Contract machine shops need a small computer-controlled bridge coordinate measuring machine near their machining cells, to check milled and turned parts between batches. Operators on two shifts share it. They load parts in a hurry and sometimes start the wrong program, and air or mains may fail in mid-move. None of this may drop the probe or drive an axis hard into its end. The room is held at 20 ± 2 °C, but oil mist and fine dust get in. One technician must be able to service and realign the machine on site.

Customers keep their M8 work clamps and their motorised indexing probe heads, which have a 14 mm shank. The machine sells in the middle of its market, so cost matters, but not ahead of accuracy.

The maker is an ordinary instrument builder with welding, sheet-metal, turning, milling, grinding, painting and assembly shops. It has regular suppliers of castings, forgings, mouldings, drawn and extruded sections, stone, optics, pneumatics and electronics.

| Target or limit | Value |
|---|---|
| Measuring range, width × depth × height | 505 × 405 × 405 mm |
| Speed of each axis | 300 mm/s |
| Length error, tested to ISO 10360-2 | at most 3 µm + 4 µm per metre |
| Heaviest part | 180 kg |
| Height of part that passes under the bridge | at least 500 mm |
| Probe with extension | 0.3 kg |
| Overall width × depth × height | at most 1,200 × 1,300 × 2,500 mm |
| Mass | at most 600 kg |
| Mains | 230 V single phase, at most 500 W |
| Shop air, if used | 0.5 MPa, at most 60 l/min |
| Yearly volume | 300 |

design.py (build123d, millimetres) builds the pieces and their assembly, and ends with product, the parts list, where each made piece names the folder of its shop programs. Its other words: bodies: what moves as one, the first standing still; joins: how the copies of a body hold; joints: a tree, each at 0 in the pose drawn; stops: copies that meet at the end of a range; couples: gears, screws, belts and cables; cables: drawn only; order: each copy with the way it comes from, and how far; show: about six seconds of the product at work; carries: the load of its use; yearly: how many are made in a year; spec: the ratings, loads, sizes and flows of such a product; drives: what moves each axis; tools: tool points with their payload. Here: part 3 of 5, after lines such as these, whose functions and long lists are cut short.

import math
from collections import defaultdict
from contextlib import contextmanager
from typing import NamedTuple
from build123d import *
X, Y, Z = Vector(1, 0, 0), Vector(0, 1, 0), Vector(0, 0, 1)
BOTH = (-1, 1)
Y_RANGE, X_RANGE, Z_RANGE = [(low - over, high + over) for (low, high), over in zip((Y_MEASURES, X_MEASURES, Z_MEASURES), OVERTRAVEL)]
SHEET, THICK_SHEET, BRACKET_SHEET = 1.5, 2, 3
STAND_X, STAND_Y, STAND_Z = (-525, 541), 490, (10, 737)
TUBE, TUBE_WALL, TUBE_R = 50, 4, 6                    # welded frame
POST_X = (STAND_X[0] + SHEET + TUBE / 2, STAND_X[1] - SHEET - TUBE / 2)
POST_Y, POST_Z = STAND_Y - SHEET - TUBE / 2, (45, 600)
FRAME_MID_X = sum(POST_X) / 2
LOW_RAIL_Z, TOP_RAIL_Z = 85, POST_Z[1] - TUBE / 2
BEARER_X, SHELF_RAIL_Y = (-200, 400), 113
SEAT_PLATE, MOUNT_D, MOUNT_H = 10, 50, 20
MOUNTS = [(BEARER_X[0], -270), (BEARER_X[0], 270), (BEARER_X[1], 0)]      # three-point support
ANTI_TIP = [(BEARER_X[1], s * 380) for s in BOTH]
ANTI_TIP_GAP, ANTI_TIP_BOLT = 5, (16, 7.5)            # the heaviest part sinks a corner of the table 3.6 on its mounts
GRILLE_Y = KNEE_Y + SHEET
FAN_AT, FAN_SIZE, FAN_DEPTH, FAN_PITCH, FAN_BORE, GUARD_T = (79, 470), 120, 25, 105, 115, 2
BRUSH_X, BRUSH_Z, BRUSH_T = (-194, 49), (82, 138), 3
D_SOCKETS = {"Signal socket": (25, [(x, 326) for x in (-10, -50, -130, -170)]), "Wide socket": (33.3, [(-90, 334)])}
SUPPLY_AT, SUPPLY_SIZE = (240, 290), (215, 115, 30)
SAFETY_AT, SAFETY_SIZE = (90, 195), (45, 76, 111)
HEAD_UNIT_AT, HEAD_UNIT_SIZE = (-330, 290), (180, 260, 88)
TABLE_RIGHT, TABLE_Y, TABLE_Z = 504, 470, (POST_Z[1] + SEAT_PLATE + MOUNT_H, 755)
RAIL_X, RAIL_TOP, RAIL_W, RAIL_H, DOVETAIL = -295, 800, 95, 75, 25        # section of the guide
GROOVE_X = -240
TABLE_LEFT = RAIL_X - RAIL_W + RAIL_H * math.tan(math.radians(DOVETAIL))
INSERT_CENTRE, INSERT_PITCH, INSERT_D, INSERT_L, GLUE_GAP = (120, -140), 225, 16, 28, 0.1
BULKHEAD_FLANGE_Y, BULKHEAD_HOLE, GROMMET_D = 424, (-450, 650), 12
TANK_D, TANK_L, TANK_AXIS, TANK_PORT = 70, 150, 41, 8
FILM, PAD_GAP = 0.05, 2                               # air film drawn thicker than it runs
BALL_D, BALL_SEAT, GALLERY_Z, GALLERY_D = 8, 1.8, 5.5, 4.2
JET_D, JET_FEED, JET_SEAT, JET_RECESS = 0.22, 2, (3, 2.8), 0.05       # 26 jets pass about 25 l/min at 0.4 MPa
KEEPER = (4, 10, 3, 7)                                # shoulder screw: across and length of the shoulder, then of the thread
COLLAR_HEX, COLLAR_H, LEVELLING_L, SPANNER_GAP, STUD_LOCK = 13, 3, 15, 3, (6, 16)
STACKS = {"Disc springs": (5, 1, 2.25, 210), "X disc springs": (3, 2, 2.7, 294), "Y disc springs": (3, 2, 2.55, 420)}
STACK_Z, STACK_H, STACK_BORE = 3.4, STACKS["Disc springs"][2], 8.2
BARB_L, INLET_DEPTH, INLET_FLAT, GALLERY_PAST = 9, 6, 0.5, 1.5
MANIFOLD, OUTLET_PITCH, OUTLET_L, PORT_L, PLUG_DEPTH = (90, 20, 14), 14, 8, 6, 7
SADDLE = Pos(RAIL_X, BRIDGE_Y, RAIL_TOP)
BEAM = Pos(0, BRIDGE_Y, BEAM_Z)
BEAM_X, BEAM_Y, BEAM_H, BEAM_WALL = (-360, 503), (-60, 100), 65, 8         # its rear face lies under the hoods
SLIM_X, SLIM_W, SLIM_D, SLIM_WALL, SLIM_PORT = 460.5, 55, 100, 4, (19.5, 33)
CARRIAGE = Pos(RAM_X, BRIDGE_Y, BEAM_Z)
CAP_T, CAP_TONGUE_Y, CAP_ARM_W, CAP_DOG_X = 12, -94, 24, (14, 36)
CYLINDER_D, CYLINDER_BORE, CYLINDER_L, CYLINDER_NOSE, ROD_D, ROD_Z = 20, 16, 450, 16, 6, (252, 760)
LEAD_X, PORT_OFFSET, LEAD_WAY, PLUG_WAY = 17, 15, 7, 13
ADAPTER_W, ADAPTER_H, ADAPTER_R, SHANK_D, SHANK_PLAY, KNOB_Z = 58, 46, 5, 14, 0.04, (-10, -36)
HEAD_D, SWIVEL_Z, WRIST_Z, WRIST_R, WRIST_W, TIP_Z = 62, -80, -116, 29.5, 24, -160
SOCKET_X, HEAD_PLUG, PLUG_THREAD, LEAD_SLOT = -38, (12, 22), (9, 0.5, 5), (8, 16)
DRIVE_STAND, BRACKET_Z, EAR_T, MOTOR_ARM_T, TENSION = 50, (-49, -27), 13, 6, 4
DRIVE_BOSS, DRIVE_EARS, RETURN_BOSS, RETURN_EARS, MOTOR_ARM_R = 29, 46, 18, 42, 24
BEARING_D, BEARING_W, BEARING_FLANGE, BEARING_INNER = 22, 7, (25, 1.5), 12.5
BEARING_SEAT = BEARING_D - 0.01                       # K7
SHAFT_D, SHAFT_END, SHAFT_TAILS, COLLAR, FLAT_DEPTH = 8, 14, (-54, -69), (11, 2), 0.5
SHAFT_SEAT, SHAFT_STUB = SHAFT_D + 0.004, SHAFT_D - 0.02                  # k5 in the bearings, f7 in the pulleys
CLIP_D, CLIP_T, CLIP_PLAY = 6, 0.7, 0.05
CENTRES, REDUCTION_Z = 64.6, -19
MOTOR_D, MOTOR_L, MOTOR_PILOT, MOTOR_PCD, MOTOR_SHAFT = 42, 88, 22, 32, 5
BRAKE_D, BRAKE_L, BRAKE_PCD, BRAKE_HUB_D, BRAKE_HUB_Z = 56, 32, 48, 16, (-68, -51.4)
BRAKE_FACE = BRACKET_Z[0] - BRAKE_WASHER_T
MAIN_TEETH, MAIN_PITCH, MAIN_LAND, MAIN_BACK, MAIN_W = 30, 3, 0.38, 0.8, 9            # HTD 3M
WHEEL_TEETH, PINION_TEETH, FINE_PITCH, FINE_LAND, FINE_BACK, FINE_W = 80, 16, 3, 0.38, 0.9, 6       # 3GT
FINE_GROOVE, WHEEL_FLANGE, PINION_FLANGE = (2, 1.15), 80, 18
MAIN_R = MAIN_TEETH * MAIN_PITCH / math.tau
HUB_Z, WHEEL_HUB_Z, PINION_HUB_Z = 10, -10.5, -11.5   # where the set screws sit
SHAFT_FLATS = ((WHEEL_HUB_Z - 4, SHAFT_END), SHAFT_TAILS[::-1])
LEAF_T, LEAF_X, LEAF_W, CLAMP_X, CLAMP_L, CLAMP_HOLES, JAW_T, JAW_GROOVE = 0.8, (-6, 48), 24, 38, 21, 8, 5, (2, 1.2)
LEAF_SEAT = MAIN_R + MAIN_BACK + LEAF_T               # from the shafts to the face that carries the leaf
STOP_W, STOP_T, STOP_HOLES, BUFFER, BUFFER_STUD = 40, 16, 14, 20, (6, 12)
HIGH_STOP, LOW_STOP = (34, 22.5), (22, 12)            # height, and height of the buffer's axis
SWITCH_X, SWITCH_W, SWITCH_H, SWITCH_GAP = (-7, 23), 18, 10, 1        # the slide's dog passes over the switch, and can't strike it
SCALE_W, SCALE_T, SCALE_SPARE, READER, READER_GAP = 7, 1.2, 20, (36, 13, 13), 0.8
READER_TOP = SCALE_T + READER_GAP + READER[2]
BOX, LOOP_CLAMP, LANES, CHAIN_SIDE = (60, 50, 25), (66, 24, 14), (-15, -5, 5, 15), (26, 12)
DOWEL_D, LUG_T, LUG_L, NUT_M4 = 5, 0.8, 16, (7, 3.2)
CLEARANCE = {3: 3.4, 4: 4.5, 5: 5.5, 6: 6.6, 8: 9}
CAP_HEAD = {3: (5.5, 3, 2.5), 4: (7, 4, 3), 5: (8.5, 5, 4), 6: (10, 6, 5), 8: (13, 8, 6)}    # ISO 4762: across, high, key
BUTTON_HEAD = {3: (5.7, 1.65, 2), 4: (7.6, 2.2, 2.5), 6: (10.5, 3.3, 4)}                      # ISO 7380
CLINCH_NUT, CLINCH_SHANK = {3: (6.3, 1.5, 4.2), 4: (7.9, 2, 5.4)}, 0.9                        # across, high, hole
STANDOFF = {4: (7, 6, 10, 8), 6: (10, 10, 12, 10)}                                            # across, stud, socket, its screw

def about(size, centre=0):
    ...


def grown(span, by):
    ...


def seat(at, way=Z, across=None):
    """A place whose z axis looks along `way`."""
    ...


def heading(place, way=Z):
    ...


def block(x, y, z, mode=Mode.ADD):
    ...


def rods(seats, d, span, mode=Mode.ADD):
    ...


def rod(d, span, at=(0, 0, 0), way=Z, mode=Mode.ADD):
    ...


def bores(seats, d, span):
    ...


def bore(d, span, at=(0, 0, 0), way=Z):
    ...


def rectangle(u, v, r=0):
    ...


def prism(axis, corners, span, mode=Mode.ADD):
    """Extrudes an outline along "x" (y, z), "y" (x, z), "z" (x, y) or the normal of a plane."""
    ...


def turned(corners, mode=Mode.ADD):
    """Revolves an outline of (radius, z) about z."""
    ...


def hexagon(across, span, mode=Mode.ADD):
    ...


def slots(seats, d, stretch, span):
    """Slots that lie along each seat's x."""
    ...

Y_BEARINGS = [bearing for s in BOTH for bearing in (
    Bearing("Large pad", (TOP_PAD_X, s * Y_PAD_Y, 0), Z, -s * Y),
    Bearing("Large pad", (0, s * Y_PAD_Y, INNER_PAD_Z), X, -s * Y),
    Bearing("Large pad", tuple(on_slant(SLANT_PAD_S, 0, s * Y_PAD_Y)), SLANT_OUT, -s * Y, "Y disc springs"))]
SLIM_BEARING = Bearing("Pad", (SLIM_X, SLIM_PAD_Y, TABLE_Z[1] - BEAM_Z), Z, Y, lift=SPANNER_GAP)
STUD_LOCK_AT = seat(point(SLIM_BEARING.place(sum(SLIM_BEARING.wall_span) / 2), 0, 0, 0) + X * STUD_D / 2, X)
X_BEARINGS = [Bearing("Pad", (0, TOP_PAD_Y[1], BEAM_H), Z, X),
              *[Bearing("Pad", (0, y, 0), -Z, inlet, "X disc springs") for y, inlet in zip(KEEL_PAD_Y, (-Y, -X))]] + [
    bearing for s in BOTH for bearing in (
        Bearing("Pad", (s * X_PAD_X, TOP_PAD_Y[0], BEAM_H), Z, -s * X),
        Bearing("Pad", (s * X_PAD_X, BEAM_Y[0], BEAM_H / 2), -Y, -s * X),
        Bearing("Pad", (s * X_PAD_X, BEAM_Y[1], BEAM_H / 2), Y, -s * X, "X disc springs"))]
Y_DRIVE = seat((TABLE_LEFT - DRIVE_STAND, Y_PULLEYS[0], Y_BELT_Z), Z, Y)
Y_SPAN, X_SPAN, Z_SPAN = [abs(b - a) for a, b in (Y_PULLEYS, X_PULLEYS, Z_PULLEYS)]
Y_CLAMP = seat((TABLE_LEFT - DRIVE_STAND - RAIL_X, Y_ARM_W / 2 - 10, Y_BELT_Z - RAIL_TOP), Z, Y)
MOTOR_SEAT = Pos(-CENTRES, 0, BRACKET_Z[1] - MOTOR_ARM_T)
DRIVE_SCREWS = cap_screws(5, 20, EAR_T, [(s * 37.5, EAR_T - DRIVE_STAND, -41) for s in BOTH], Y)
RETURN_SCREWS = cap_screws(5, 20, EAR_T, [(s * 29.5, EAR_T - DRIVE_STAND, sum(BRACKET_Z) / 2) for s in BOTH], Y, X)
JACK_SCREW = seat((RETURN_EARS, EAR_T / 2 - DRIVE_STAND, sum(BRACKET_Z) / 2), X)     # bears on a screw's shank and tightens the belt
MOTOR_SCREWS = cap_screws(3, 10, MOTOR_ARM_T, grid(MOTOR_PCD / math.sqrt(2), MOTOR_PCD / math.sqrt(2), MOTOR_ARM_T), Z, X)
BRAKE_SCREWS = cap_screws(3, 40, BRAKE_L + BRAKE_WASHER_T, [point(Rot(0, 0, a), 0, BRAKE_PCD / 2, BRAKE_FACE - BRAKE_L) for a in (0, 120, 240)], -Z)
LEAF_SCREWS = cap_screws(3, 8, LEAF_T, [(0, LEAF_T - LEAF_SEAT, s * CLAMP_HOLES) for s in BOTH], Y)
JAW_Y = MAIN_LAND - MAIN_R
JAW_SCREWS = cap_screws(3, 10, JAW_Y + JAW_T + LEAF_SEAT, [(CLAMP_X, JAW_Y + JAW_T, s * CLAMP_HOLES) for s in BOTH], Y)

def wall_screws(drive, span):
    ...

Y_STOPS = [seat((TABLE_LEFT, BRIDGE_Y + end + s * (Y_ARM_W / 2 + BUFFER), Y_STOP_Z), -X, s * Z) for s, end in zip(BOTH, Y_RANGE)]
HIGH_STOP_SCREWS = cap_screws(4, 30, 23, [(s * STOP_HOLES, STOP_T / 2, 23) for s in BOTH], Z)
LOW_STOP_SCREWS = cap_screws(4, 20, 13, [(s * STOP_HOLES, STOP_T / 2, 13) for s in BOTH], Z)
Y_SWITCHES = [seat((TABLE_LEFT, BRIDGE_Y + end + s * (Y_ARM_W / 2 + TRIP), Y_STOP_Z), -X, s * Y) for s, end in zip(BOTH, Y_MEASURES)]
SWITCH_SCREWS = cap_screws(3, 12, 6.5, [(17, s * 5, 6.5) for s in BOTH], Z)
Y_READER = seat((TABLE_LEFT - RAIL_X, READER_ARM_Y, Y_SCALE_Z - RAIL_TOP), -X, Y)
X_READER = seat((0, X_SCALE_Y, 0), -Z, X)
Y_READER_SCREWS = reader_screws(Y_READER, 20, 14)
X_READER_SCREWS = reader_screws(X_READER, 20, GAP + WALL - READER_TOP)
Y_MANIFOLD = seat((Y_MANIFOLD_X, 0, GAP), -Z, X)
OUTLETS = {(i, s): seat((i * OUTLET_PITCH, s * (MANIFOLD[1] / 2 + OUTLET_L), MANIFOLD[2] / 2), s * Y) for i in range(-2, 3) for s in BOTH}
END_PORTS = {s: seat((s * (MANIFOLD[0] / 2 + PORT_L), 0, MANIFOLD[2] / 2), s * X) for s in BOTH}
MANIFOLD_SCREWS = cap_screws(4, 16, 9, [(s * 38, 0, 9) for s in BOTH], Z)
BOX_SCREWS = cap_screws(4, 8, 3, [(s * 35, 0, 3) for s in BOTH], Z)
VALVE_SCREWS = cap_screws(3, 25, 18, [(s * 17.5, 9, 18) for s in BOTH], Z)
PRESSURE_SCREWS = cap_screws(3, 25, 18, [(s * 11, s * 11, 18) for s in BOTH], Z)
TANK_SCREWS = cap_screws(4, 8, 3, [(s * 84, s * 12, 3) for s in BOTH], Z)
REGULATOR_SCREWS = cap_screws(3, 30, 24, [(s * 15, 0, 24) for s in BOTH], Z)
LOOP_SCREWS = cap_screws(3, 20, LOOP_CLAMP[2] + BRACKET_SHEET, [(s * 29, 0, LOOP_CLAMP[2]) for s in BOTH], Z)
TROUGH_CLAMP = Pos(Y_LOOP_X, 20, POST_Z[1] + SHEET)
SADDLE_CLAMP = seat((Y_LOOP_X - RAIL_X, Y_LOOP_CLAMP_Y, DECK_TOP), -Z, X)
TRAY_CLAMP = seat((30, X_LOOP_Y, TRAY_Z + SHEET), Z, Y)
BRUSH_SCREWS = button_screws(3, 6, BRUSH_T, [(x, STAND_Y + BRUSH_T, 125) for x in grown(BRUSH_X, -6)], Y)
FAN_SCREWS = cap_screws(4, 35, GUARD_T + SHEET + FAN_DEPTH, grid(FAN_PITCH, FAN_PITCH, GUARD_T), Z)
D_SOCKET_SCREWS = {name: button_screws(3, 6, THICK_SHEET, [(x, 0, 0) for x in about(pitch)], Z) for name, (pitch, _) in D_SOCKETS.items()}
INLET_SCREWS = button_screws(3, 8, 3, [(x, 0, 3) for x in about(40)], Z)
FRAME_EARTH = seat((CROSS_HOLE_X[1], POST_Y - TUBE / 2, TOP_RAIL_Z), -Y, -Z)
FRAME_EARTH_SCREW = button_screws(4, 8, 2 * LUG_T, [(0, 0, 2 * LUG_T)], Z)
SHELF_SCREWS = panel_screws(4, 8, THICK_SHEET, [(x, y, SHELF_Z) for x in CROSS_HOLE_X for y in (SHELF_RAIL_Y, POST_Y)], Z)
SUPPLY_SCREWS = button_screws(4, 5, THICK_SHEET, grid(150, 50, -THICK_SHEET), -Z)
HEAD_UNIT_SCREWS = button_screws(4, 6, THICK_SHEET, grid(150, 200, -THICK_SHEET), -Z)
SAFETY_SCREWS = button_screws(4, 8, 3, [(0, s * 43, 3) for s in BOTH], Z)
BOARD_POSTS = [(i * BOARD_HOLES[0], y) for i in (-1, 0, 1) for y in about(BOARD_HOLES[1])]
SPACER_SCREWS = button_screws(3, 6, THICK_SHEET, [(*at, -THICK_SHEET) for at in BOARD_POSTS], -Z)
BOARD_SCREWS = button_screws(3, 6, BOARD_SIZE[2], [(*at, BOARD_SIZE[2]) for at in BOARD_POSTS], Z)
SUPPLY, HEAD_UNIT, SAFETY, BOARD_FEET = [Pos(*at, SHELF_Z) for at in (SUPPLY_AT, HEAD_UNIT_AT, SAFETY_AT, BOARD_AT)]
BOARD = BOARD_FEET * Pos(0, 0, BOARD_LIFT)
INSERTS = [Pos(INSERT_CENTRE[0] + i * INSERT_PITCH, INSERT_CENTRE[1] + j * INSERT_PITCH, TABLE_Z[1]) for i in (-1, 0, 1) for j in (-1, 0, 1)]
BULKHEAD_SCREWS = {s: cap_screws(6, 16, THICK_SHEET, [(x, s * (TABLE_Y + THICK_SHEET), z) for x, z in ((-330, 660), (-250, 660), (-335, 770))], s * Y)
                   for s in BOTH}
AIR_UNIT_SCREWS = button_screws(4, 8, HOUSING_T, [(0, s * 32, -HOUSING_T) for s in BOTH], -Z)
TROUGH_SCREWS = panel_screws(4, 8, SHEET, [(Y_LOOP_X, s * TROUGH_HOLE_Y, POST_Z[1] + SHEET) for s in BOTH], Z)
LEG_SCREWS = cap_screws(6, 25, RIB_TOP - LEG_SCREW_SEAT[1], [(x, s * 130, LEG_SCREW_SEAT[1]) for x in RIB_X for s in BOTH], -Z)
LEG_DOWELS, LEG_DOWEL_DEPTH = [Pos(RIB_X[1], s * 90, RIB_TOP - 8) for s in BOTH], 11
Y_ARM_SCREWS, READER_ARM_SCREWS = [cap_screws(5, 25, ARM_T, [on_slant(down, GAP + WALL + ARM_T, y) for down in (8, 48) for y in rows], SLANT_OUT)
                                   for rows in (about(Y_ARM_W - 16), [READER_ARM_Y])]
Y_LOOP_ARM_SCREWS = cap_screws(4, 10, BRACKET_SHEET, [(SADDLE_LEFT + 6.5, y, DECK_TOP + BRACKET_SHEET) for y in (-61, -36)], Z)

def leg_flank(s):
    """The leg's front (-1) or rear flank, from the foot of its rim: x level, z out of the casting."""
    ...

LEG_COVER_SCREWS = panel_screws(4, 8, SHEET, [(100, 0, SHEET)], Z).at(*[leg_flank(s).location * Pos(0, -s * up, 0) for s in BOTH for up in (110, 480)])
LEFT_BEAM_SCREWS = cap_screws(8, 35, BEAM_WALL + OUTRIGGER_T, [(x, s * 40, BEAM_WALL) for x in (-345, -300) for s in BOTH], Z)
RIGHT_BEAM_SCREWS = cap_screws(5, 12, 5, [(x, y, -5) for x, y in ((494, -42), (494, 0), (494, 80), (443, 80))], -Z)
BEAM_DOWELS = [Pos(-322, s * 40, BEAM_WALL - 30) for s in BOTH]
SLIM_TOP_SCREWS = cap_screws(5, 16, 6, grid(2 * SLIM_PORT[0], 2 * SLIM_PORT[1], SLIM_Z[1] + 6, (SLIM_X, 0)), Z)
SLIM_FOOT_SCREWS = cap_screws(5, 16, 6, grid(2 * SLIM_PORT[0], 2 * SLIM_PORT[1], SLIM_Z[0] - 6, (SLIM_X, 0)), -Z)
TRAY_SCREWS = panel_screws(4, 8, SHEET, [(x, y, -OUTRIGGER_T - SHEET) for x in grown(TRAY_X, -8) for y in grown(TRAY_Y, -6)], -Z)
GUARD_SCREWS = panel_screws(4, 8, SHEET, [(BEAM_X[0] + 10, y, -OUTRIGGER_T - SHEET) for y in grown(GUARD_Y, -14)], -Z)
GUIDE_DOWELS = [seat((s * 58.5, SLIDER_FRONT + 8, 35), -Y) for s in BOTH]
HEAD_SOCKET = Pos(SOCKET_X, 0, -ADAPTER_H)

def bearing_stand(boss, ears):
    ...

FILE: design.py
def make_drive_bracket():
    """Carries the pulley shaft, the brake and, in slots that tighten the reduction belt, the motor."""
    arm, tip, root = (BRACKET_Z[1] - MOTOR_ARM_T, BRACKET_Z[1]), -CENTRES - MOTOR_ARM_R, -MOTOR_ARM_R - 6
    with BuildPart() as bracket:
        bearing_stand(DRIVE_BOSS, DRIVE_EARS)
        prism("z", [(tip, DRIVE_BOSS, 10), (0, DRIVE_BOSS), (0, root), (-DRIVE_BOSS, root), (-DRIVE_BOSS, -MOTOR_ARM_R, 4.1), (tip, -MOTOR_ARM_R, 10)], arm)
        bore(BEARING_SEAT, BRACKET_Z)
        slots([MOTOR_SEAT], MOTOR_PILOT + 0.5, 2, (0, MOTOR_ARM_T))
        slots(MOTOR_SCREWS.at(MOTOR_SEAT).seats, CLEARANCE[3], 2, (-MOTOR_ARM_T, 0))
        DRIVE_SCREWS.clear()
        BRAKE_SCREWS.tap()
    return bracket.part


def make_return_block():
    with BuildPart() as stand:
        bearing_stand(RETURN_BOSS, RETURN_EARS)
        bore(BEARING_SEAT, BRACKET_Z)
        slots(RETURN_SCREWS.seats, CLEARANCE[5], TENSION, (-EAR_T, 0))
        bores([JACK_SCREW], 4, (-10, 0))
    return stand.part


def pulley_shaft(tail):
    """Its collar and clip hold both bearings; the pulleys' set screws bear on its flat."""
    r, collar, clip = SHAFT_D / 2, BRACKET_Z[1] + BEARING_FLANGE[1], BRACKET_Z[0] - BEARING_FLANGE[1]
    with BuildPart() as shaft:
        rod(SHAFT_SEAT, (tail, collar))
        rod(COLLAR[0], (collar, collar + COLLAR[1]))
        rod(SHAFT_STUB, (collar + COLLAR[1], SHAFT_END))
        ends = shaft.edges().filter_by(GeomType.CIRCLE).sort_by(Axis.Z)
        chamfer([ends[0], ends[-1]], 0.5)
        turned(rectangle((CLIP_D / 2, SHAFT_D), (clip - CLIP_T - CLIP_PLAY, clip)), Mode.SUBTRACT)        # DIN 6799
        for z in SHAFT_FLATS:
            block(about(SHAFT_D), (r - FLAT_DEPTH, SHAFT_D), z, Mode.SUBTRACT)
    return shaft.part


def make_pulley_shaft():
    return pulley_shaft(SHAFT_TAILS[0])


def make_brake_shaft():
    return pulley_shaft(SHAFT_TAILS[1])


def make_brake_washer():
    """Keeps the brake's heat out of the bracket, and so out of the Z guide."""
    span = (BRAKE_FACE, BRACKET_Z[0])
    with BuildPart() as washer:
        rod(BRAKE_D, span)
        bore(BEARING_FLANGE[0] + 1, span)
        BRAKE_SCREWS.clear()
    return washer.part


def make_leaf():
    """Stiff along the belt and soft across it, so that the belt can't push the slide off its line."""
    with BuildPart() as leaf:
        prism("y", rectangle(LEAF_X, about(LEAF_W), 2), (-LEAF_SEAT, LEAF_T - LEAF_SEAT))
        LEAF_SCREWS.clear()
        JAW_SCREWS.clear()
    return leaf.part


def make_belt_jaw():
    with BuildPart() as jaw:
        block(about(CLAMP_L, CLAMP_X), (JAW_Y, JAW_Y + JAW_T), about(LEAF_W))
        for i in range(-3, 4):                        # HTD 3M teeth
            block(about(JAW_GROOVE[0], CLAMP_X + i * MAIN_PITCH), (JAW_Y, JAW_Y + JAW_GROOVE[1]), about(MAIN_W + 1.5), Mode.SUBTRACT)
        JAW_SCREWS.clear()
    return jaw.part


def make_jaw_plate():
    with BuildPart() as plate:
        prism("y", rectangle(about(CLAMP_L - 2, CLAMP_X), about(LEAF_W + 2), 2), (-LEAF_SEAT - BRACKET_SHEET, -LEAF_SEAT))
        JAW_SCREWS.tap(BRACKET_SHEET)
    return plate.part


def on_stop(size):
    return seat((0, 0, size[1]), -Y, X)

def stop_block(size, screws):
    with BuildPart() as stop:
        block(about(STOP_W), (0, STOP_T), (0, size[0]))
        bores([on_stop(size)], BUFFER_STUD[0], (-STOP_T, 0))
        screws.clear(size[0])
    return stop.part


def make_high_stop():
    return stop_block(HIGH_STOP, HIGH_STOP_SCREWS)


def make_low_stop():
    return stop_block(LOW_STOP, LOW_STOP_SCREWS)


# ==================================================================== Bought pieces: fasteners
def make_cap_screw(d, length):
    across, high, key = CAP_HEAD[d]
    with BuildPart() as screw:
        rod(d, (-length, 0))
        rod(across, (0, high))
        hexagon(key, (0.4 * high, high), Mode.SUBTRACT)
    return screw.part


def make_button_screw(d, length):
    across, high, key = BUTTON_HEAD[d]
    with BuildPart() as screw:
        turned([(0, -length), (d / 2, -length), (d / 2, 0), (across / 2, 0), (across / 2, 0.3 * high), (0.3 * across, high), (0, high)])
        hexagon(key, (0.35 * high, high), Mode.SUBTRACT)
    return screw.part


def make_set_screw(d, length):
    with BuildPart() as screw:
        rod(d, (-length, 0))
        hexagon(d / 2, (-d / 2, 0), Mode.SUBTRACT)
    return screw.part


def make_anti_tip_bolt():
    with BuildPart() as bolt:
        rod(12, (-ANTI_TIP_BOLT[0], 0))
        hexagon(18, (0, ANTI_TIP_BOLT[1]))
    return bolt.part


def make_keeper_screw():
    across, length, d, reach = KEEPER
    with BuildPart() as screw:
        rod(d, (-reach, 0))
        rod(across, (0, length))
        rod(7, (length, length + 3))
        hexagon(2, (length + 1, length + 3), Mode.SUBTRACT)
    return screw.part


def make_stud_lock():
    d, length = STUD_LOCK
    with BuildPart() as screw:
        rod(4, (0, 1.5))
        rod(d, (1.5, length))
        hexagon(d / 2, (length - d / 2, length), Mode.SUBTRACT)
    return screw.part


def make_nut(d, across, high):
    with BuildPart() as nut:
        hexagon(across, (0, high))
        bore(d, (0, high))
    return nut.part


def make_clinch_nut(d):
    across, high, hole = CLINCH_NUT[d]
    with BuildPart() as nut:
        rod(across, (0, high))
        rod(hole, (-CLINCH_SHANK, 0))
        bore(d, (-CLINCH_SHANK, high))
    return nut.part


def make_standoff(d, height):
    across, stud, socket, _ = STANDOFF[d]
    with BuildPart() as post:
        hexagon(across, (0, height))
        rod(d, (-stud, 0))
        bore(d, (height - socket, height))
    return post.part


def make_dowel(length):
    with BuildPart() as pin:
        rod(DOWEL_D, (0, length))
        chamfer(pin.edges().filter_by(GeomType.CIRCLE), 0.4)
    return pin.part


def make_clip():
    with BuildPart() as clip:
        rod(2 * CLIP_D, (0, CLIP_T))
        bore(CLIP_D, (0, CLIP_T))
        block(about(5.3), (-CLIP_D, 0), (0, CLIP_T), Mode.SUBTRACT)
    return clip.part


def make_ball():
    with BuildPart() as ball:
        Sphere(BALL_D / 2)
    return ball.part


def make_disc_springs(name):
    """Layers of discs, face to face, as pressed."""
    inner, outer, (layers, _, height, _) = 2.1, 4, STACKS[name]
    outside = [(outer - (0 if i % 2 else 0.6), STACK_Z + i * height / layers) for i in range(layers + 1)]
    inside = [(inner + (0.6 if i % 2 else 0), STACK_Z + i * height / layers) for i in range(layers + 1)]
    with BuildPart() as stack:
        turned(outside + inside[::-1])
    return stack.part


# ==================================================================== Bought pieces: stand and table
def make_levelling_foot():
    with BuildPart() as foot:
        turned([(0, 0), (25, 0), (25, 6), (11, 18), (6, 18), (6, 78), (0, 78)])
        hexagon(17, (21, 28))
    return foot.part


def make_mount():
    with BuildPart() as mount:
        rod(MOUNT_D, (0, MOUNT_H))
        rod(12, (-9, 0))
    return mount.part


def make_granite():
    floor = RAIL_TOP - RAIL_H
    with BuildPart() as granite:
        prism("y", [(TABLE_LEFT, TABLE_Z[0]), (TABLE_RIGHT, TABLE_Z[0]), (TABLE_RIGHT, TABLE_Z[1], 2), (GROOVE_X, TABLE_Z[1], 2), (GROOVE_X, floor),
                    (RAIL_X, floor), (RAIL_X, RAIL_TOP, 1), (RAIL_X - RAIL_W, RAIL_TOP, 1), (TABLE_LEFT, floor)], about(2 * TABLE_Y))
        bores(INSERTS, INSERT_D + GLUE_GAP, (-INSERT_L, 0))
        for screws in GRANITE_SCREWS:
            screws.tap()
    return granite.part


GRANITE_SCREWS = [*wall_screws(Y_DRIVE, Y_SPAN), HIGH_STOP_SCREWS.at(*Y_STOPS), SWITCH_SCREWS.at(*Y_SWITCHES), *BULKHEAD_SCREWS.values()]


def make_fan():
    span = (-SHEET - FAN_DEPTH, -SHEET)
    with BuildPart() as fan:
        prism("z", rectangle(about(FAN_SIZE), about(FAN_SIZE), 6), span)
        bore(FAN_BORE, span)
        bores(FAN_SCREWS.seats, 4.3, (span[0] - GUARD_T, 0))
        rod(42, span)
        with Locations((0, 0, span[0] + 1.5)), PolarLocations(39, 4):
            Box(40, 5, 3)
        with Locations((0, 0, sum(span) / 2 + 1)), PolarLocations(37, 7), Locations(Rot(35, 0, 0)):
            Box(36, 26, 1.2)
    return fan.part


def make_fan_guard():
    with BuildPart() as guard:
        with BuildSketch():
            for radius in range(60, 12, -8):
                Circle(radius)
                Circle(radius - GUARD_T, mode=Mode.SUBTRACT)
            for angle in (45, 135):
                Rectangle(FAN_PITCH * math.sqrt(2), 3, rotation=angle)
            Circle(12)
            with GridLocations(FAN_PITCH, FAN_PITCH, 2, 2):
                Circle(5)
                Circle(2.3, mode=Mode.SUBTRACT)
        extrude(amount=GUARD_T)
    return guard.part


def make_brush():
    with BuildPart() as brush:
        prism("y", rectangle(BRUSH_X, BRUSH_Z, 3), (STAND_Y, STAND_Y + BRUSH_T))
        block(grown(BRUSH_X, -14), (STAND_Y + 1, STAND_Y + BRUSH_T), grown(BRUSH_Z, -8), Mode.SUBTRACT)
        BRUSH_SCREWS.clear()
    return brush.part


def panel_fitting(d, head, rise, behind):
    rod(d, (-behind, 0))
    turned([(0, 0), (head / 2, 0), (head / 2, rise, 1.5), (0, rise)])


def make_round_socket():
    with BuildPart() as socket:
        panel_fitting(22, 38, 14, 25)
        bore(26, (5, 14))
    return socket.part


def make_fuse_holder():
    with BuildPart() as holder:
        panel_fitting(12, 18, 10, 35)
        block(about(12), about(1.5), (8, 10), Mode.SUBTRACT)
    return holder.part


def make_start_button():
    with BuildPart() as button:
        panel_fitting(22, 29, 10, 35)
    return button.part


def make_stop_button():
    with BuildPart() as button:
        panel_fitting(22, 29, 8, 47)
        turned([(0, 8), (9, 8), (9, 18), (15, 18), (15, 30, 5), (0, 30)])
    return button.part


def make_inlet():
    with BuildPart() as inlet:
        prism("z", rectangle(about(50), about(52), 6), (0, 3))
        prism("z", rectangle(about(27), about(47), 1.5), (-28, 0))
        prism("z", [(-12, -21), (12, -21), (12, -10), (7, -5), (-7, -5), (-12, -10)], (-14, 3), Mode.SUBTRACT)
        prism("x", [(6, 3), (21, 3), (21, 7), (13, 4.5), (6, 4.5)], about(20))
        INLET_SCREWS.clear()
    return inlet.part


def make_d_socket(name):
    half = D_SOCKETS[name][0] / 2
    with BuildPart() as socket:
        prism("z", rectangle(about(2 * half + 6), about(12.5), 1), (-THICK_SHEET - 5, -THICK_SHEET))
        prism("z", [(5.3 - half, -4.2, 2), (half - 5.3, -4.2, 2), (half - 3.9, 4.2, 2), (3.9 - half, 4.2, 2)], (-14, 4))
        D_SOCKET_SCREWS[name].tap(5)
    return socket.part


def make_supply():
    length, width, height = SUPPLY_SIZE
    with BuildPart() as supply:
        block(about(length), about(width), (0, height))
        block((-length / 2, 14 - length / 2), about(width - 10), (16, height), Mode.SUBTRACT)       # terminals
        SUPPLY_SCREWS.tap(4)
    return supply.part


def make_head_unit():
    with BuildPart() as unit:
        prism("z", rectangle(about(HEAD_UNIT_SIZE[0]), about(HEAD_UNIT_SIZE[1]), 4), (0, HEAD_UNIT_SIZE[2]))
        HEAD_UNIT_SCREWS.tap()
    return unit.part


def make_safety_relay():
    width, length, height = SAFETY_SIZE
    with BuildPart() as relay:
        block(about(width), about(length), (0, height - 14))
        block(about(width), about(length - 32), (0, height))          # terminals on both shoulders
        prism("z", rectangle(about(14), about(length + 22), 3), (0, SAFETY_SCREWS.grip))
        SAFETY_SCREWS.clear()
    return relay.part


# ==================================================================== Bought pieces: air
def make_air_unit():
    """Shut-off valve, filters, regulator and gauge, lying on the Y housing; the shop's air line plugs on its rear end."""
    with BuildPart() as unit:
        prism("z", rectangle(about(56), about(90), 4), (0, 6))
        prism("z", rectangle(about(56), (-40, 22), 6), (6, 60))
        prism("z", rectangle(about(46), (-30, 16), 5), (60, 142))
        rod(44, (22, 110), (0, 0, 32), Y)
        rod(12, (110, 128), (0, 0, 32), Y)
        rod(20, (142, 172), (0, -7, 0))
        rod(12, (172, 190), (0, -7, 0))
        rod(12, (23, 40), (0, -7, 80), -X)
        rod(42, (40, 62), (0, -7, 80), -X)
        AIR_UNIT_SCREWS.tap(7)
    return unit.part


def make_air_knob():
    with BuildPart() as knob:
        turned([(0, 0), (20, 0), (20, 12), (27, 12), (26, 50, 4), (0, 50)])
        with PolarLocations(28, 12):
            Cylinder(3, 104, mode=Mode.SUBTRACT)
    return knob.part


def make_air_handle():
    with BuildPart() as handle:
        rod(16, (0, 6))
        prism("z", rectangle(about(42), about(20), 4), (6, 18))
    return handle.part


def make_valve():
    with BuildPart() as valve:
        block((-27, 34), about(27), (0, 18))
        block((34, 60), about(26), (0, 17))
        VALVE_SCREWS.clear()
    return valve.part


def make_pressure_switch():
    with BuildPart() as switch:
        prism("z", rectangle(about(30), about(30), 2), (0, 18))
        PRESSURE_SCREWS.clear()
    return switch.part


def make_tank():
    """Keeps the pads afloat while the slides brake, if the air or the mains fail."""
    with BuildPart() as tank:
        rod(TANK_D, about(TANK_L), (0, 0, TANK_AXIS), X)
        fillet(tank.edges().filter_by(GeomType.CIRCLE), 12)
        rod(12, about(TANK_L + 2 * TANK_PORT), (0, 0, TANK_AXIS), X)
        prism("z", rectangle(about(TANK_L + 32), about(36), 3), (0, TANK_SCREWS.grip))
        for x in about(TANK_L - 50):
            block(about(12, x), about(36), (0, TANK_AXIS - TANK_D / 2 + 8))
        TANK_SCREWS.clear()
    return tank.part


def make_regulator():
    with BuildPart() as regulator:
        prism("z", rectangle(about(40), about(26), 2), (0, 24))
        rod(22, (13, 45), (0, 0, 12), Y)
        REGULATOR_SCREWS.clear()
    return regulator.part


def make_manifold():
    length, width, height = MANIFOLD
    with BuildPart() as manifold:
        block(about(length), about(width), (0, height))
        for fittings, tube, reach in ((OUTLETS, 4, OUTLET_L), (END_PORTS, 6, PORT_L)):
            rods(fittings.values(), tube + 4, (-reach, 0))
            bores(fittings.values(), tube, (-PLUG_DEPTH, 0))
        MANIFOLD_SCREWS.clear(height)
    return manifold.part


def make_blanking_plug(tube):
    with BuildPart() as plug:
        rod(tube, (-PLUG_DEPTH, 0))
        rod(tube + 2, (0, 4))
    return plug.part


def make_jet():
    span = (JET_RECESS, JET_SEAT[1])
    with BuildPart() as jet:
        rod(JET_SEAT[0] - 0.05, span)
        bore(JET_D, span)
        bore(1, (span[0] + 0.5, span[1]))
    return jet.part


def make_barb():
    with BuildPart() as barb:
        rod(5, (-4, 0))
        hexagon(7, (0, 3))
        turned([(0, 3), (1.5, 3), (1.5, 6), (1.9, 6), (1.3, BARB_L), (0, BARB_L)])
        bore(1.6, (-4, BARB_L))
    return barb.part


def make_cylinder_barrel():
    """Hangs in the ram; air on the rod's side of the piston carries the ram's weight."""
    with BuildPart() as barrel:
        rod(CYLINDER_D, (-CYLINDER_L, 0))
        rod(CYLINDER_NOSE, (0, CAP_T + 4))
        block(about(8), (0, PORT_OFFSET + 4), (-14, -4))
        bore(CYLINDER_BORE + 0.1, (3 - CYLINDER_L, -10))
        bore(ROD_D + 0.1, (-10, CAP_T + 4))
    return barrel.part


def make_cylinder_rod():
    with BuildPart() as piston:
        rod(ROD_D, ROD_Z)
        rod(CYLINDER_BORE, (ROD_Z[0], ROD_Z[0] + 8))
    return piston.part


# ==================================================================== Bought pieces: drives
def make_outer_ring():
    with BuildPart() as ring:
        rod(BEARING_D, (BEARING_FLANGE[1] - BEARING_W, 0))
        rod(BEARING_FLANGE[0], (0, BEARING_FLANGE[1]))
        bore(BEARING_INNER + 0.1, about(2 * BEARING_W))
    return ring.part


def make_inner_ring():
    with BuildPart() as ring:
        turned(rectangle((SHAFT_D / 2, BEARING_INNER / 2), (BEARING_FLANGE[1] - BEARING_W, BEARING_FLANGE[1])))
    return ring.part


def toothed_pulley(teeth, pitch, land, groove, centre, face, flange, hub, shaft, screw):
    """Flanged pulley about the belt's plane `centre`, its hub above; groove, flange, hub and screw are (size, length or place)."""
    r, (low, high) = teeth * pitch / math.tau - land, about(face, centre)
    with BuildPart() as pulley:
        with BuildSketch(Plane.XY.offset(low)):
            Circle(r)
            with PolarLocations(r, teeth):
                SlotOverall(2 * groove[1], groove[0], mode=Mode.SUBTRACT)
        extrude(amount=face)
        rod(flange[0], (low - flange[1], low))
        rod(flange[0], (high, high + flange[1]))
        rod(hub[0], (high + flange[1], high + flange[1] + hub[1]))
        bore(shaft, (low - flange[1], high + flange[1] + hub[1]))
        bore(screw[0], (0, hub[0] / 2), (0, 0, screw[1]), Y)
    return pulley.part


def make_pulley():
    return toothed_pulley(MAIN_TEETH, MAIN_PITCH, MAIN_LAND, (2, 1.28), 0, 10.3, (32, 1.2), (20, 7.5), SHAFT_D, (4, HUB_Z))


def make_wheel():
    return toothed_pulley(WHEEL_TEETH, FINE_PITCH, FINE_LAND, FINE_GROOVE, REDUCTION_Z, 7, (WHEEL_FLANGE, 1), (20, 8.15), SHAFT_D, (4, WHEEL_HUB_Z))


def make_pinion():
    return toothed_pulley(PINION_TEETH, FINE_PITCH, FINE_LAND, FINE_GROOVE, REDUCTION_Z, 7, (PINION_FLANGE, 1), (13, 6), MOTOR_SHAFT, (3, PINION_HUB_Z))


def belt(first, second, centres, land, back, width):
    lean = math.asin((first - second) / centres)
    with BuildPart() as band:
        for lift, mode in ((back, Mode.ADD), (-land, Mode.SUBTRACT)):
            wheels = [(0, first + lift), (centres, second + lift)]
            with BuildSketch() as loop:
                for x, r in wheels:
                    with Locations((x, 0)):
                        Circle(r)
                Polygon(*[(x + r * math.sin(lean), s * r * math.cos(lean)) for s in BOTH for x, r in wheels[::-s]], align=None)
            extrude(loop.sketch, width / 2, both=True, mode=mode)
    return band.part


def make_main_belt(span):
    return belt(MAIN_R, MAIN_R, span, MAIN_LAND, MAIN_BACK, MAIN_W)


def make_reduction_belt():
    return belt(*[teeth * FINE_PITCH / math.tau for teeth in (WHEEL_TEETH, PINION_TEETH)], CENTRES, FINE_LAND, FINE_BACK, FINE_W)


def make_motor():
    """Brushed servo with an encoder under its end cap."""
    r = MOTOR_D / 2
    with BuildPart() as motor:
        turned([(0, -MOTOR_L), (r - 3, -MOTOR_L, 2), (r - 3, -70), (r, -70), (r, 0), (MOTOR_PILOT / 2, 0), (MOTOR_PILOT / 2, 2), (0, 2)])
        bore(MOTOR_SHAFT + 0.06, (-66, 2))
        bore(24.6, (-58, -10))
        MOTOR_SCREWS.tap(6)
    return motor.part


def make_rotor():
    with BuildPart() as rotor:
        rod(MOTOR_SHAFT, (-65.5, 24.5))
        rod(24, (-57.5, -10.5))
        block(about(MOTOR_SHAFT), (MOTOR_SHAFT / 2 - FLAT_DEPTH, MOTOR_SHAFT), (12, 24.5), Mode.SUBTRACT)
    return rotor.part


def make_brake():
    face = BRAKE_FACE
    with BuildPart() as brake:
        rod(BRAKE_D, (face - BRAKE_L, face))
        bore(BRAKE_HUB_D + 0.2, (BRAKE_HUB_Z[0] - 0.2, face))
        bore(SHAFT_D + 1, (face - BRAKE_L, face))
        BRAKE_SCREWS.clear()
    return brake.part


def make_brake_hub():
    """Keyed on the shaft's flat, between its clip and the brake's back."""
    with BuildPart() as hub:
        rod(BRAKE_HUB_D, BRAKE_HUB_Z)
        bore(SHAFT_D + 0.04, BRAKE_HUB_Z)
        block(about(6), (SHAFT_D / 2 - FLAT_DEPTH, SHAFT_D / 2 + 1), (BRAKE_HUB_Z[0], SHAFT_TAILS[0]))
    return hub.part


# ==================================================================== Bought pieces: sensors, cable fittings and head
def make_buffer():
    d, length = BUFFER_STUD
    with BuildPart() as buffer:
        turned([(0, -length), (d / 2, -length), (d / 2, 0), (BUFFER / 2, 0), (BUFFER / 2, BUFFER, 2), (0, BUFFER)])
    return buffer.part


def make_limit_switch():
    """Senses upward; its lead leaves by the end with the screws."""
    with BuildPart() as switch:
        prism("z", rectangle(SWITCH_X, about(SWITCH_W), 1), (0, SWITCH_H))
        SWITCH_SCREWS.clear(SWITCH_H)
    return switch.part


def make_scale(travel):
    """Lies in its reader's frame, and covers the reader's travel over it."""
    with BuildPart() as glass:
        block(grown(travel, SCALE_SPARE), about(SCALE_W), (0, SCALE_T))
    return glass.part


def make_reader():
    with BuildPart() as reader:
        block(about(READER[0]), about(READER[1]), (READER_TOP - READER[2], READER_TOP))
        bores([Pos(s * 6, 0, READER_TOP) for s in BOTH], 3, (-8, 0))
    return reader.part


def make_thermometer():
    with BuildPart() as sensor:
        prism("z", rectangle(about(20), about(8), 2), (0, 4))
    return sensor.part


def make_junction_box():
    with BuildPart() as box:
        prism("z", rectangle(about(BOX[0]), about(BOX[1]), 3), (0, BOX[2]))
        prism("z", rectangle(about(BOX[0] + 20), about(16), 3), (0, 3))
        BOX_SCREWS.clear()
    return box.part


def make_loop_clamp():
    length, width, height = LOOP_CLAMP
    with BuildPart() as clamp:
        block(about(length), about(width), (0, height))
        block(about(40), about(width), about(10, height / 2), Mode.SUBTRACT)
        LOOP_SCREWS.clear()
    return clamp.part


def make_grommet():
    r = GROMMET_D / 2
    with BuildPart() as grommet:
        turned([(3.5, -2), (r + 1.2, -2), (r + 1.2, 0), (r, 0), (r, THICK_SHEET), (r + 3, THICK_SHEET), (r + 3, THICK_SHEET + 2), (3.5, THICK_SHEET + 2)])
    return grommet.part


def make_lock_washer():
    with BuildPart() as washer:
        rod(8, (0, LUG_T))
        bore(4.3, (0, LUG_T))
        with PolarLocations(4, 8):
            Box(2, 0.8, 2 * LUG_T, mode=Mode.SUBTRACT)
    return washer.part


def make_earth_lug():
    with BuildPart() as lug:
        rod(8, (0, LUG_T))
        block((0, 9), about(4), (0, LUG_T))
        rod(4, (8, LUG_L), (0, 0, 2), X)
        bore(4.3, (0, LUG_T))
    return lug.part


def make_knob():
    reach = (ADAPTER_W - SHANK_D) / 2 + 4
    with BuildPart() as knob:
        turned([(0, 0), (2.5, 0), (2.5, reach), (8, reach), (8, reach + 14, 2), (0, reach + 14)])
    return knob.part


def make_head():
    """Fixed part of the indexing head: shank, motor housing, and its socket on the left."""
    with BuildPart() as head:
        turned([(0, -4), (SHANK_D / 2 - SHANK_PLAY / 2, -4), (SHANK_D / 2 - SHANK_PLAY / 2, -ADAPTER_H), (HEAD_D / 2, -ADAPTER_H, 2),
                (HEAD_D / 2, SWIVEL_Z + 4), (WRIST_R, SWIVEL_Z), (0, SWIVEL_Z)])
        prism("y", [(SOCKET_X - 8, -ADAPTER_H, 1), (SOCKET_X - 8, -56, 5), (-26, -68), (-26, -ADAPTER_H)], about(22))
        bore(PLUG_THREAD[0], (-PLUG_THREAD[2] - 2, 0), HEAD_SOCKET.position)
        bore(20.1, (SWIVEL_Z, SWIVEL_Z + 12))
    return head.part


def make_head_plug():
    (across, length), (d, _, reach) = HEAD_PLUG, PLUG_THREAD
    with BuildPart() as plug:
        turned([(0, -reach), (d / 2, -reach), (d / 2, 0), (across / 2, 0), (across / 2, length - 4), (4, length), (0, length)])
    return plug.part


def make_head_swivel():
    with BuildPart() as swivel:
        rod(20, (SWIVEL_Z - 1, SWIVEL_Z + 11.8))
        turned([(0, SWIVEL_Z - 0.2), (WRIST_R, SWIVEL_Z - 0.2), (WRIST_R, SWIVEL_Z - 13, 3), (22, SWIVEL_Z - 18), (0, SWIVEL_Z - 18)])
        with Locations((0, 0, WRIST_Z)):
            Sphere(WRIST_R)
        bore(2 * WRIST_R + 0.6, about(WRIST_W + 0.4), (0, 0, WRIST_Z), X)
        bore(12.1, about(40), (0, 0, WRIST_Z), X)
    return swivel.part


def make_head_wrist():
    with BuildPart() as wrist:
        with Locations((0, 0, WRIST_Z)):
            Sphere(WRIST_R)
        block(about(WRIST_W), about(3 * WRIST_R), about(3 * WRIST_R, WRIST_Z), Mode.INTERSECT)
        rod(12, about(39.6), (0, 0, WRIST_Z), X)
        rod(14, (WRIST_Z - WRIST_R - 1.5, WRIST_Z))
        bore(8, (WRIST_Z - WRIST_R - 1.5, WRIST_Z - WRIST_R + 5))       # M8 probe mount
    return wrist.part


def make_probe():
    mount = WRIST_Z - WRIST_R - 1.5
    with BuildPart() as probe:
        turned([(0, mount + 5), (4, mount + 5), (4, mount), (6.5, mount), (6.5, mount - 3), (0.8, mount - 5), (0.8, TIP_Z + 2), (0, TIP_Z + 2)])
        with Locations((0, 0, TIP_Z + 1.5)):
            Sphere(1.5)
    return probe.part


# ==================================================================== Order of assembly
HOME = Pos(0, 0, 0)
PLACES, BODIES, JOINS, STEPS = defaultdict(list), defaultdict(list), [], [[]]
JOINTS, COUPLES, DRIVES, STOPS = [], [], [], []


def numbers(vector):
    return [round(value, 4) + 0 for value in vector]


def lay(name, body, places):
    """Adds copies of a piece to a body, and gives their names."""
    names = [f"{name}-{len(PLACES[name]) + i + 1}" for i in range(len(places))]
    PLACES[name] += places
    BODIES[body] += names
    return names


def step(names, way, travel, then=None):
    """Seen from its place outward, a copy goes `travel` along `way`, and `then` on."""
    STEPS[-1].append({"put": names, "path": [numbers(Vector(way) * travel), numbers(then)]} if then else {"put": names, "from": numbers(way), "travel": travel})


def put(name, body, places, way, travel=60):
    names = lay(name, body, places)
    step(names, way, travel)
    return names


def fit(name, body, places, travel=30, way=Z, then=None):
    """Each copy comes along an axis of its own."""
    names = lay(name, body, places)
    batches = defaultdict(list)
    for copy, place in zip(names, places):
        batches[tuple(numbers(heading(place, way)))].append(copy)
    for along, batch in batches.items():
        step(batch, along, travel, then)
    return names


def fasten(screws, body, frame=HOME, reach=1, then=None):
    return fit(screws.name, body, screws.at(frame).seats, screws.length + reach, Z, then)


def join(kind, names, others):
    JOINS.extend([name, other, kind] for name in names for other in others)


def in_place(name, body, place, how):
    names = lay(name, body, [place])
    STEPS[-1].append({"put": names, "in_place": how})
    return names


@contextmanager
def group(name, way, travel, then=None):
    """Built aside, then fitted as one."""
    STEPS.append([])
    yield
    steps = STEPS.pop()
    STEPS[-1].append({"group": name, "steps": steps})
    step([f"@{name}"], way, travel, then)


def fit_pad(bearing, body, frame, way, travel):
    """On the bench, before the guide is there: the pad hangs on its keeper screw, and its hose is pushed on."""
    with group(f"{bearing.pad} {len(PLACES[bearing.pad]) + 1}".lower(), way, travel):
        place = frame * bearing.place(FILM)
        pad = put(bearing.pad, body, [place], Z)
        join("glue", fit("Jet", body, [place], 6, -Z), pad)
        fit("Hose barb", body, [frame * bearing.barb], 10)
    fit("Keeper screw", body, [frame * bearing.keeper], 26)


def fit_studs(bearings, body, frame):
    """They stay backed off until the guide is in; the fixed ones, which square the machine, can be set and locked when it is finished."""
    fit("Ball stud", body, [frame * bearing.ball for bearing in bearings if not bearing.stack], 20)
    for bearing in (bearing for bearing in bearings if bearing.stack):
        place = frame * bearing.ball
        with group(f"preload screw {len(PLACES['Ball']) + 1}", heading(place), 22):
            for name in ("Ball", bearing.stack):          # stacked in the nest of the tool that rolls the screw's lip
                fit(name, body, [place], 12)
            fit("Preload screw", body, [place * Pos(0, 0, STACKS[bearing.stack][2] - STACK_H)], 8)
    fit("Thin nut M12x1", body, [frame * bearing.place(bearing.wall_span[1]) for bearing in bearings], 12)


def fit_unit(name, body, frame, place, screws, travel=30):
    names = fit(name, body, [frame * place], travel)
    fasten(screws, body, frame * place)
    return names


def fit_manifold(body, frame, place, outlets=(), ports=()):
    with group(f"{body} manifold", heading(frame * place), 30):
        manifold = fit("Manifold", body, [frame * place])
        for name, fittings in (("Outlet plug", [OUTLETS[key] for key in outlets]), ("Port plug", [END_PORTS[key] for key in ports])):
            join("press", fit(name, body, [frame * place * fitting for fitting in fittings], 10), manifold)
    fasten(MANIFOLD_SCREWS, body, frame * place)


def put_sheet(name, t, *patterns, then=None):
    """A sheet of the stand or the Y housing, with its clinch nuts."""
    sheet = put(name, "frame", [HOME], Z)
    for screws in patterns:
        join("press", fit(f"Clinch nut M{screws.d}", "frame", screws.behind(t), 10, Z, then), sheet)
    return sheet


def fit_loop_clamp(body, frame, place, sheet):
    fit_unit("Loop clamp", body, frame, place, LOOP_SCREWS)
    fit("Nut M3", body, [at * seat((0, 0, -LOOP_CLAMP[2] - sheet), -Z) for at in LOOP_SCREWS.at(frame * place).seats], 5)


def fit_shaft(body, turning, place, shaft, wheel):
    """Two flanged bearings, shaft, clip and pulleys, in the stand that was put last. No pressing force goes through the balls:
    the first bearing goes on the shaft by its inner ring and into the stand by its outer, the second is pressed on both rings at once."""
    stand = STEPS[-1][-1]["put"]
    rings = [place * Pos(0, 0, BRACKET_Z[1]), place * Pos(0, 0, BRACKET_Z[0]) * Rot(180, 0, 0)]
    outers, inners = lay("Outer ring", body, rings), lay("Inner ring", turning, rings)
    with group(f"{turning} with bearing", heading(place), 50):
        step([outers[0], inners[0]], heading(rings[0]), 12)
        axle = fit(shaft, turning, [place], 50)
    step([outers[1], inners[1]], heading(rings[1]), 30)
    join("press", outers, stand)
    join("press", inners, axle)
    join("snap", fit("Clip", turning, [place * Pos(0, 0, BRACKET_Z[0] - BEARING_FLANGE[1] - CLIP_T)], 12, Y), axle)
    wheels = (fit("Reduction wheel", turning, [place], 40) if wheel else []) + fit("Pulley", turning, [place], 25)
    heights = (WHEEL_HUB_Z, HUB_Z) if wheel else (HUB_Z,)
    # Thread locker on the set screws, and on every screw of the drives and belt clamps
    fit("Set screw M4x6", turning, [place * seat((0, SHAFT_D / 2 - FLAT_DEPTH + 6, z), Y) for z in heights], 10)
    return wheels


def fit_drive(axis, body, place, span):
    """Motor, 5:1 belt reduction, drive and return pulley, and the belt round them."""
    shaft, idler, rotor = f"{axis} drive shaft", f"{axis} return shaft", f"{axis} rotor"
    far, motor_seat, off_wall = place * Pos(span, 0, 0), place * MOTOR_SEAT, heading(place, Y)
    with group(f"{axis} drive", off_wall, 40, 250 * Z if axis == "Y" else None):
        put("Drive bracket", body, [place], Z)
        wheel, pulley = fit_shaft(body, shaft, place, "Brake shaft" if axis == "Z" else "Pulley shaft", True)
        motor = lay("Motor", body, [motor_seat]) + lay("Rotor", rotor, [motor_seat])
        step(motor, heading(place, -Z), 30)
        fasten(MOTOR_SCREWS, body, motor_seat)
        pinion, = fit("Pinion", rotor, [place * Pos(-CENTRES, 0, 0)], 20)
        fit("Set screw M3x4", rotor, [place * seat((-CENTRES, MOTOR_SHAFT / 2 - FLAT_DEPTH + 4, PINION_HUB_Z), Y)], 8)
        short, = in_place("Reduction belt", body, place * Pos(0, 0, REDUCTION_Z) * Rot(0, 0, 180), "wound")
        if axis == "Z":
            fit("Brake washer", body, [place], 25, -Z)
            hub = lay("Brake hub", shaft, [place])
            step(lay("Brake", body, [place]) + hub, heading(place, -Z), 20)
            join("glue", hub, ["Brake shaft-1"])          # retaining compound; the flat carries the torque
            fasten(BRAKE_SCREWS, body, place)
    fasten(DRIVE_SCREWS, body, place)
    with group(f"{axis} return", off_wall, 30):
        put("Return block", body, [far], Z)
        other, = fit_shaft(body, idler, far, "Pulley shaft", False)
        fit("Set screw M4x10", body, [far * JACK_SCREW], 12)
    fasten(RETURN_SCREWS, body, far)
    long, = in_place(f"{axis} belt", body, place, "wound")
    for name, at in ((shaft, place), (idler, far), (rotor, motor_seat)):
        JOINTS.append({"name": name, "type": "hinge", "on": body, "moves": name, "at": numbers(at.position), "axis": numbers(heading(place))})
    COUPLES.append({"follows": idler, "drive": shaft, "between": [other, pulley], "belt": long})
    COUPLES.append({"follows": rotor, "drive": shaft, "between": [pinion, wheel], "belt": short})
    # 0.21 N m (0.45 peak) x 5 x 0.95 on a pulley of 14.3 mm radius
    DRIVES.append({"joint": axis, "by": motor, "rated": 70, "peak": 150, "speed": 300, "brake": axis == "Z"})
    return shaft, pulley, long, heading(place, X)


def fit_belt_clamp(axis, way, body, place, drive):
    shaft, pulley, long, run = drive
    fit("Leaf", body, [place], 30, Z if axis == "Z" else -Z)
    fasten(LEAF_SCREWS, body, place)
    fit("Jaw plate", body, [place], 8, -Y)
    jaw, = fit("Belt jaw", body, [place], 8, Y)
    fasten(JAW_SCREWS, body, place)
    COUPLES.append({"follows": shaft, "drive": axis, "between": [pulley, jaw], "belt": long, "ratio": run.dot(way) * 360 / (MAIN_TEETH * MAIN_PITCH)})


def fit_stops(axis, ends, body, places, name, size, screws, meets):
    for end, place in zip(ends, places):
        with group(f"{axis} stop at {end}", heading(place), 8, heading(place, X) * 70 if axis == "Z" else heading(place) * 30):
            put(name, body, [place], Z)
            buffer, = fit("Buffer", body, [place * on_stop(size)], 14)
        fasten(screws, body, place)
        STOPS.append({"joint": axis, "at": end, "between": [meets, buffer]})


def fit_switches(body, frame, places):
    for place in places:
        fit_unit("Limit switch", body, frame, place, SWITCH_SCREWS, 12)


def stick(name, body, place, on, travel=10):
    """On an elastic adhesive, which lets glass and metal grow apart."""
    join("glue", fit(name, body, [place], travel), on)


# Stand: welded frame (MIG), feet, supports
CORNERS = [(POST_X[1], -POST_Y), (POST_X[1], POST_Y), (POST_X[0], POST_Y), (POST_X[0], -POST_Y)]
posts = put("Post", "frame", [Pos(x, y) * Rot(0, 0, 90 * i) for i, (x, y) in enumerate(CORNERS)], Z)
low_rails = []
for z in (LOW_RAIL_Z, TOP_RAIL_Z):
    for s, x, ends in zip(BOTH, POST_X, (posts[2:], posts[:2])):
        rail = put("Side rail", "frame", [Pos(x, 0, z) * Rot(0, 0, 90 - 90 * s)], s * X)
        join("weld", rail, ends)
        low_rails += rail if z == LOW_RAIL_Z else []
join("weld", put("Cross rail", "frame", [Pos(FRAME_MID_X, y, LOW_RAIL_Z) for y in (GRILLE_Y + THICK_SHEET + TUBE / 2, SHELF_RAIL_Y)], -Z), low_rails)
join("weld", put("Cross rail", "frame", [Pos(FRAME_MID_X, POST_Y, LOW_RAIL_Z)], Y), posts[1:3])
top_rails = put("Cross rail", "frame", [Pos(FRAME_MID_X, s * POST_Y, TOP_RAIL_Z) for s in BOTH], Z)
join("weld", top_rails[:1], posts[::3])
join("weld", top_rails[1:], posts[1:3])
bearers = put("Side rail", "frame", [Pos(x, 0, TOP_RAIL_Z) for x in BEARER_X], Z)
join("weld", bearers, top_rails)
for (x, y), post in zip(CORNERS, posts):
    join("weld", put("Seat plate", "frame", [Pos(x, y, POST_Z[0] - SEAT_PLATE)], -Z, 20), [post])
for x, y in MOUNTS + ANTI_TIP:
    join("weld", put("Seat plate", "frame", [Pos(x, y, POST_Z[1])], Z), [bearers[BEARER_X.index(x)]])
put("Thin nut M12", "frame", [Pos(x, y, POST_Z[0] - SEAT_PLATE - 6) for x, y in CORNERS], -Z, 20)
put("Levelling foot", "frame", [Pos(x, y) for x, y in CORNERS], -Z)
mounts = put("Table mount", "frame", [Pos(x, y, POST_Z[1] + SEAT_PLATE) for x, y in MOUNTS], Z)
put("Thin nut M12", "frame", [Pos(x, y, POST_Z[1] + SEAT_PLATE) for x, y in ANTI_TIP], Z)
put("Anti-tip bolt", "frame", [Pos(x, y, TABLE_Z[0] - ANTI_TIP_GAP - ANTI_TIP_BOLT[1]) for x, y in ANTI_TIP], Z)
with group("trough", Z, 30):
    put("Trough", "frame", [HOME], Z)
    fit_loop_clamp("frame", HOME, TROUGH_CLAMP, SHEET)
fasten(TROUGH_SCREWS, "frame")

# Earth: the frame's coat is masked under this lug and under the panels' screws, which bond the panels to it
for i, name in enumerate(("Lock washer", "Earth lug")):
    fit(name, "frame", [FRAME_EARTH * Pos(0, 0, i * LUG_T)], 12)
fasten(FRAME_EARTH_SCREW, "frame", FRAME_EARTH)

# Controller
with group("controller", Z, 10, 450 * Y):
    put_sheet("Shelf", THICK_SHEET, SAFETY_SCREWS.at(SAFETY))
    fit_unit("Safety relay", "frame", HOME, SAFETY, SAFETY_SCREWS)
    fit_unit("Power supply", "frame", HOME, SUPPLY, SUPPLY_SCREWS)
    fit_unit("Head controller", "frame", HOME, HEAD_UNIT, HEAD_UNIT_SCREWS)
    fit("Spacer", "frame", [BOARD_FEET * Pos(*at) for at in BOARD_POSTS])
    fasten(SPACER_SCREWS, "frame", BOARD_FEET)
    fit_unit("Control board", "frame", HOME, BOARD, BOARD_SCREWS)
fasten(SHELF_SCREWS, "frame", HOME, 50, 450 * Y)

# Table
granite = put("Granite", "frame", [HOME], Z, 100)
join("rests", granite, mounts)
join("glue", fit("Table insert", "frame", INSERTS, 35), granite)
stick("Y scale", "frame", SADDLE * Y_READER, granite)
Y_THERMOMETER = seat((TABLE_LEFT, 200, 690), -X, Y)
stick("Thermometer", "frame", Y_THERMOMETER, granite)

# Saddle and driven leg
with group("saddle", -Y, 730):
    saddle = put("Saddle", "bridge", [SADDLE], Z)
    join("press", fit("Dowel 5x16", "bridge", [SADDLE * place for place in LEG_DOWELS], 12), saddle)
    leg = put("Driven leg", "bridge", [SADDLE], Z)
    fasten(LEG_SCREWS, "bridge", SADDLE, 30)
    fit_manifold("bridge", SADDLE, Y_MANIFOLD, [(-2, 1), (-1, 1)], [1])
    for bearing in Y_BEARINGS:
        fit_pad(bearing, "bridge", SADDLE, -bearing.inlet, 90)
    fit_studs(Y_BEARINGS, "bridge", SADDLE)
    put("Y loop arm", "bridge", [SADDLE], -X)
    fasten(Y_LOOP_ARM_SCREWS, "bridge", SADDLE)
    fit_loop_clamp("bridge", SADDLE, SADDLE_CLAMP, BRACKET_SHEET)
with group("reader arm", -X, 60):
    put("Reader arm", "bridge", [SADDLE], Z)
    put("Reader", "bridge", [SADDLE * Y_READER], X)
    fasten(Y_READER_SCREWS, "bridge", SADDLE)
fasten(READER_ARM_SCREWS, "bridge", SADDLE)
y_arm, = put("Y arm", "bridge", [SADDLE], -X)
fasten(Y_ARM_SCREWS, "bridge", SADDLE)
fit_switches("frame", HOME, Y_SWITCHES)
fit_stops("Y", Y_RANGE, "frame", Y_STOPS, "High stop", HIGH_STOP, HIGH_STOP_SCREWS, y_arm)
fit_belt_clamp("Y", Y, "bridge", SADDLE * Y_CLAMP, fit_drive("Y", "frame", Y_DRIVE, Y_SPAN))
with group("leg cover", Z, 30, -140 * X):             # on the finished machine its flanks spring off sideways
    leg_cover = put("Leg cover", "bridge", [SADDLE], -X)
    stick("Rating plate", "bridge", SADDLE * leg_flank(1).location * Pos(52, -42, SHEET), leg_cover)
fasten(LEG_COVER_SCREWS, "bridge", SADDLE)

# Slim leg and beam
with group("slim leg", Z, 60):
    put("Slim foot", "bridge", [BEAM], Z)
    put("Levelling stud", "bridge", [BEAM * SLIM_BEARING.ball], -Z, 20)
    fit("Stud lock", "bridge", [BEAM * STUD_LOCK_AT])
    fit_pad(SLIM_BEARING, "bridge", BEAM, -Z, 30)
    put("Slim leg", "bridge", [BEAM * Pos(SLIM_X, 0, 0)], Z)
    fasten(SLIM_FOOT_SCREWS, "bridge", BEAM)
    put("Right outrigger", "bridge", [BEAM], Z)
    fasten(SLIM_TOP_SCREWS, "bridge", BEAM)
join("press", fit("Dowel 5x30", "bridge", [BEAM * place for place in BEAM_DOWELS], 15), leg)
put("Left outrigger", "bridge", [BEAM], Z)
with group("beam", Z, 100):
    beam = put("Beam", "bridge", [BEAM], Z)
    stick("X scale", "bridge", CARRIAGE * X_READER, beam)
    with group("slider", X, 520):
        slider = put("Slider", "carriage", [CARRIAGE], Z)
        put("Reader", "carriage", [CARRIAGE * X_READER], Z, 20)
        fasten(X_READER_SCREWS, "carriage", CARRIAGE)
        join("press", fit("Dowel 5x16", "carriage", [CARRIAGE * place for place in GUIDE_DOWELS], 12), slider)
        for bearing in X_BEARINGS:
            fit_pad(bearing, "carriage", CARRIAGE, -X if bearing.at[0] < 0 else X, 150)
        fit_studs(X_BEARINGS, "carriage", CARRIAGE)
fasten(LEFT_BEAM_SCREWS, "bridge", BEAM)
fasten(RIGHT_BEAM_SCREWS, "bridge", BEAM, 12)
X_THERMOMETER = seat((-322, 0, BEAM_H), Z, X)
stick("Thermometer", "bridge", BEAM * X_THERMOMETER, beam)
put("Tray", "bridge", [BEAM], -Z)
fasten(TRAY_SCREWS, "bridge", BEAM)
fit_loop_clamp("bridge", BEAM, TRAY_CLAMP, SHEET)
put("Drive guard", "bridge", [BEAM], -Z, 10)
fasten(GUARD_SCREWS, "bridge", BEAM)
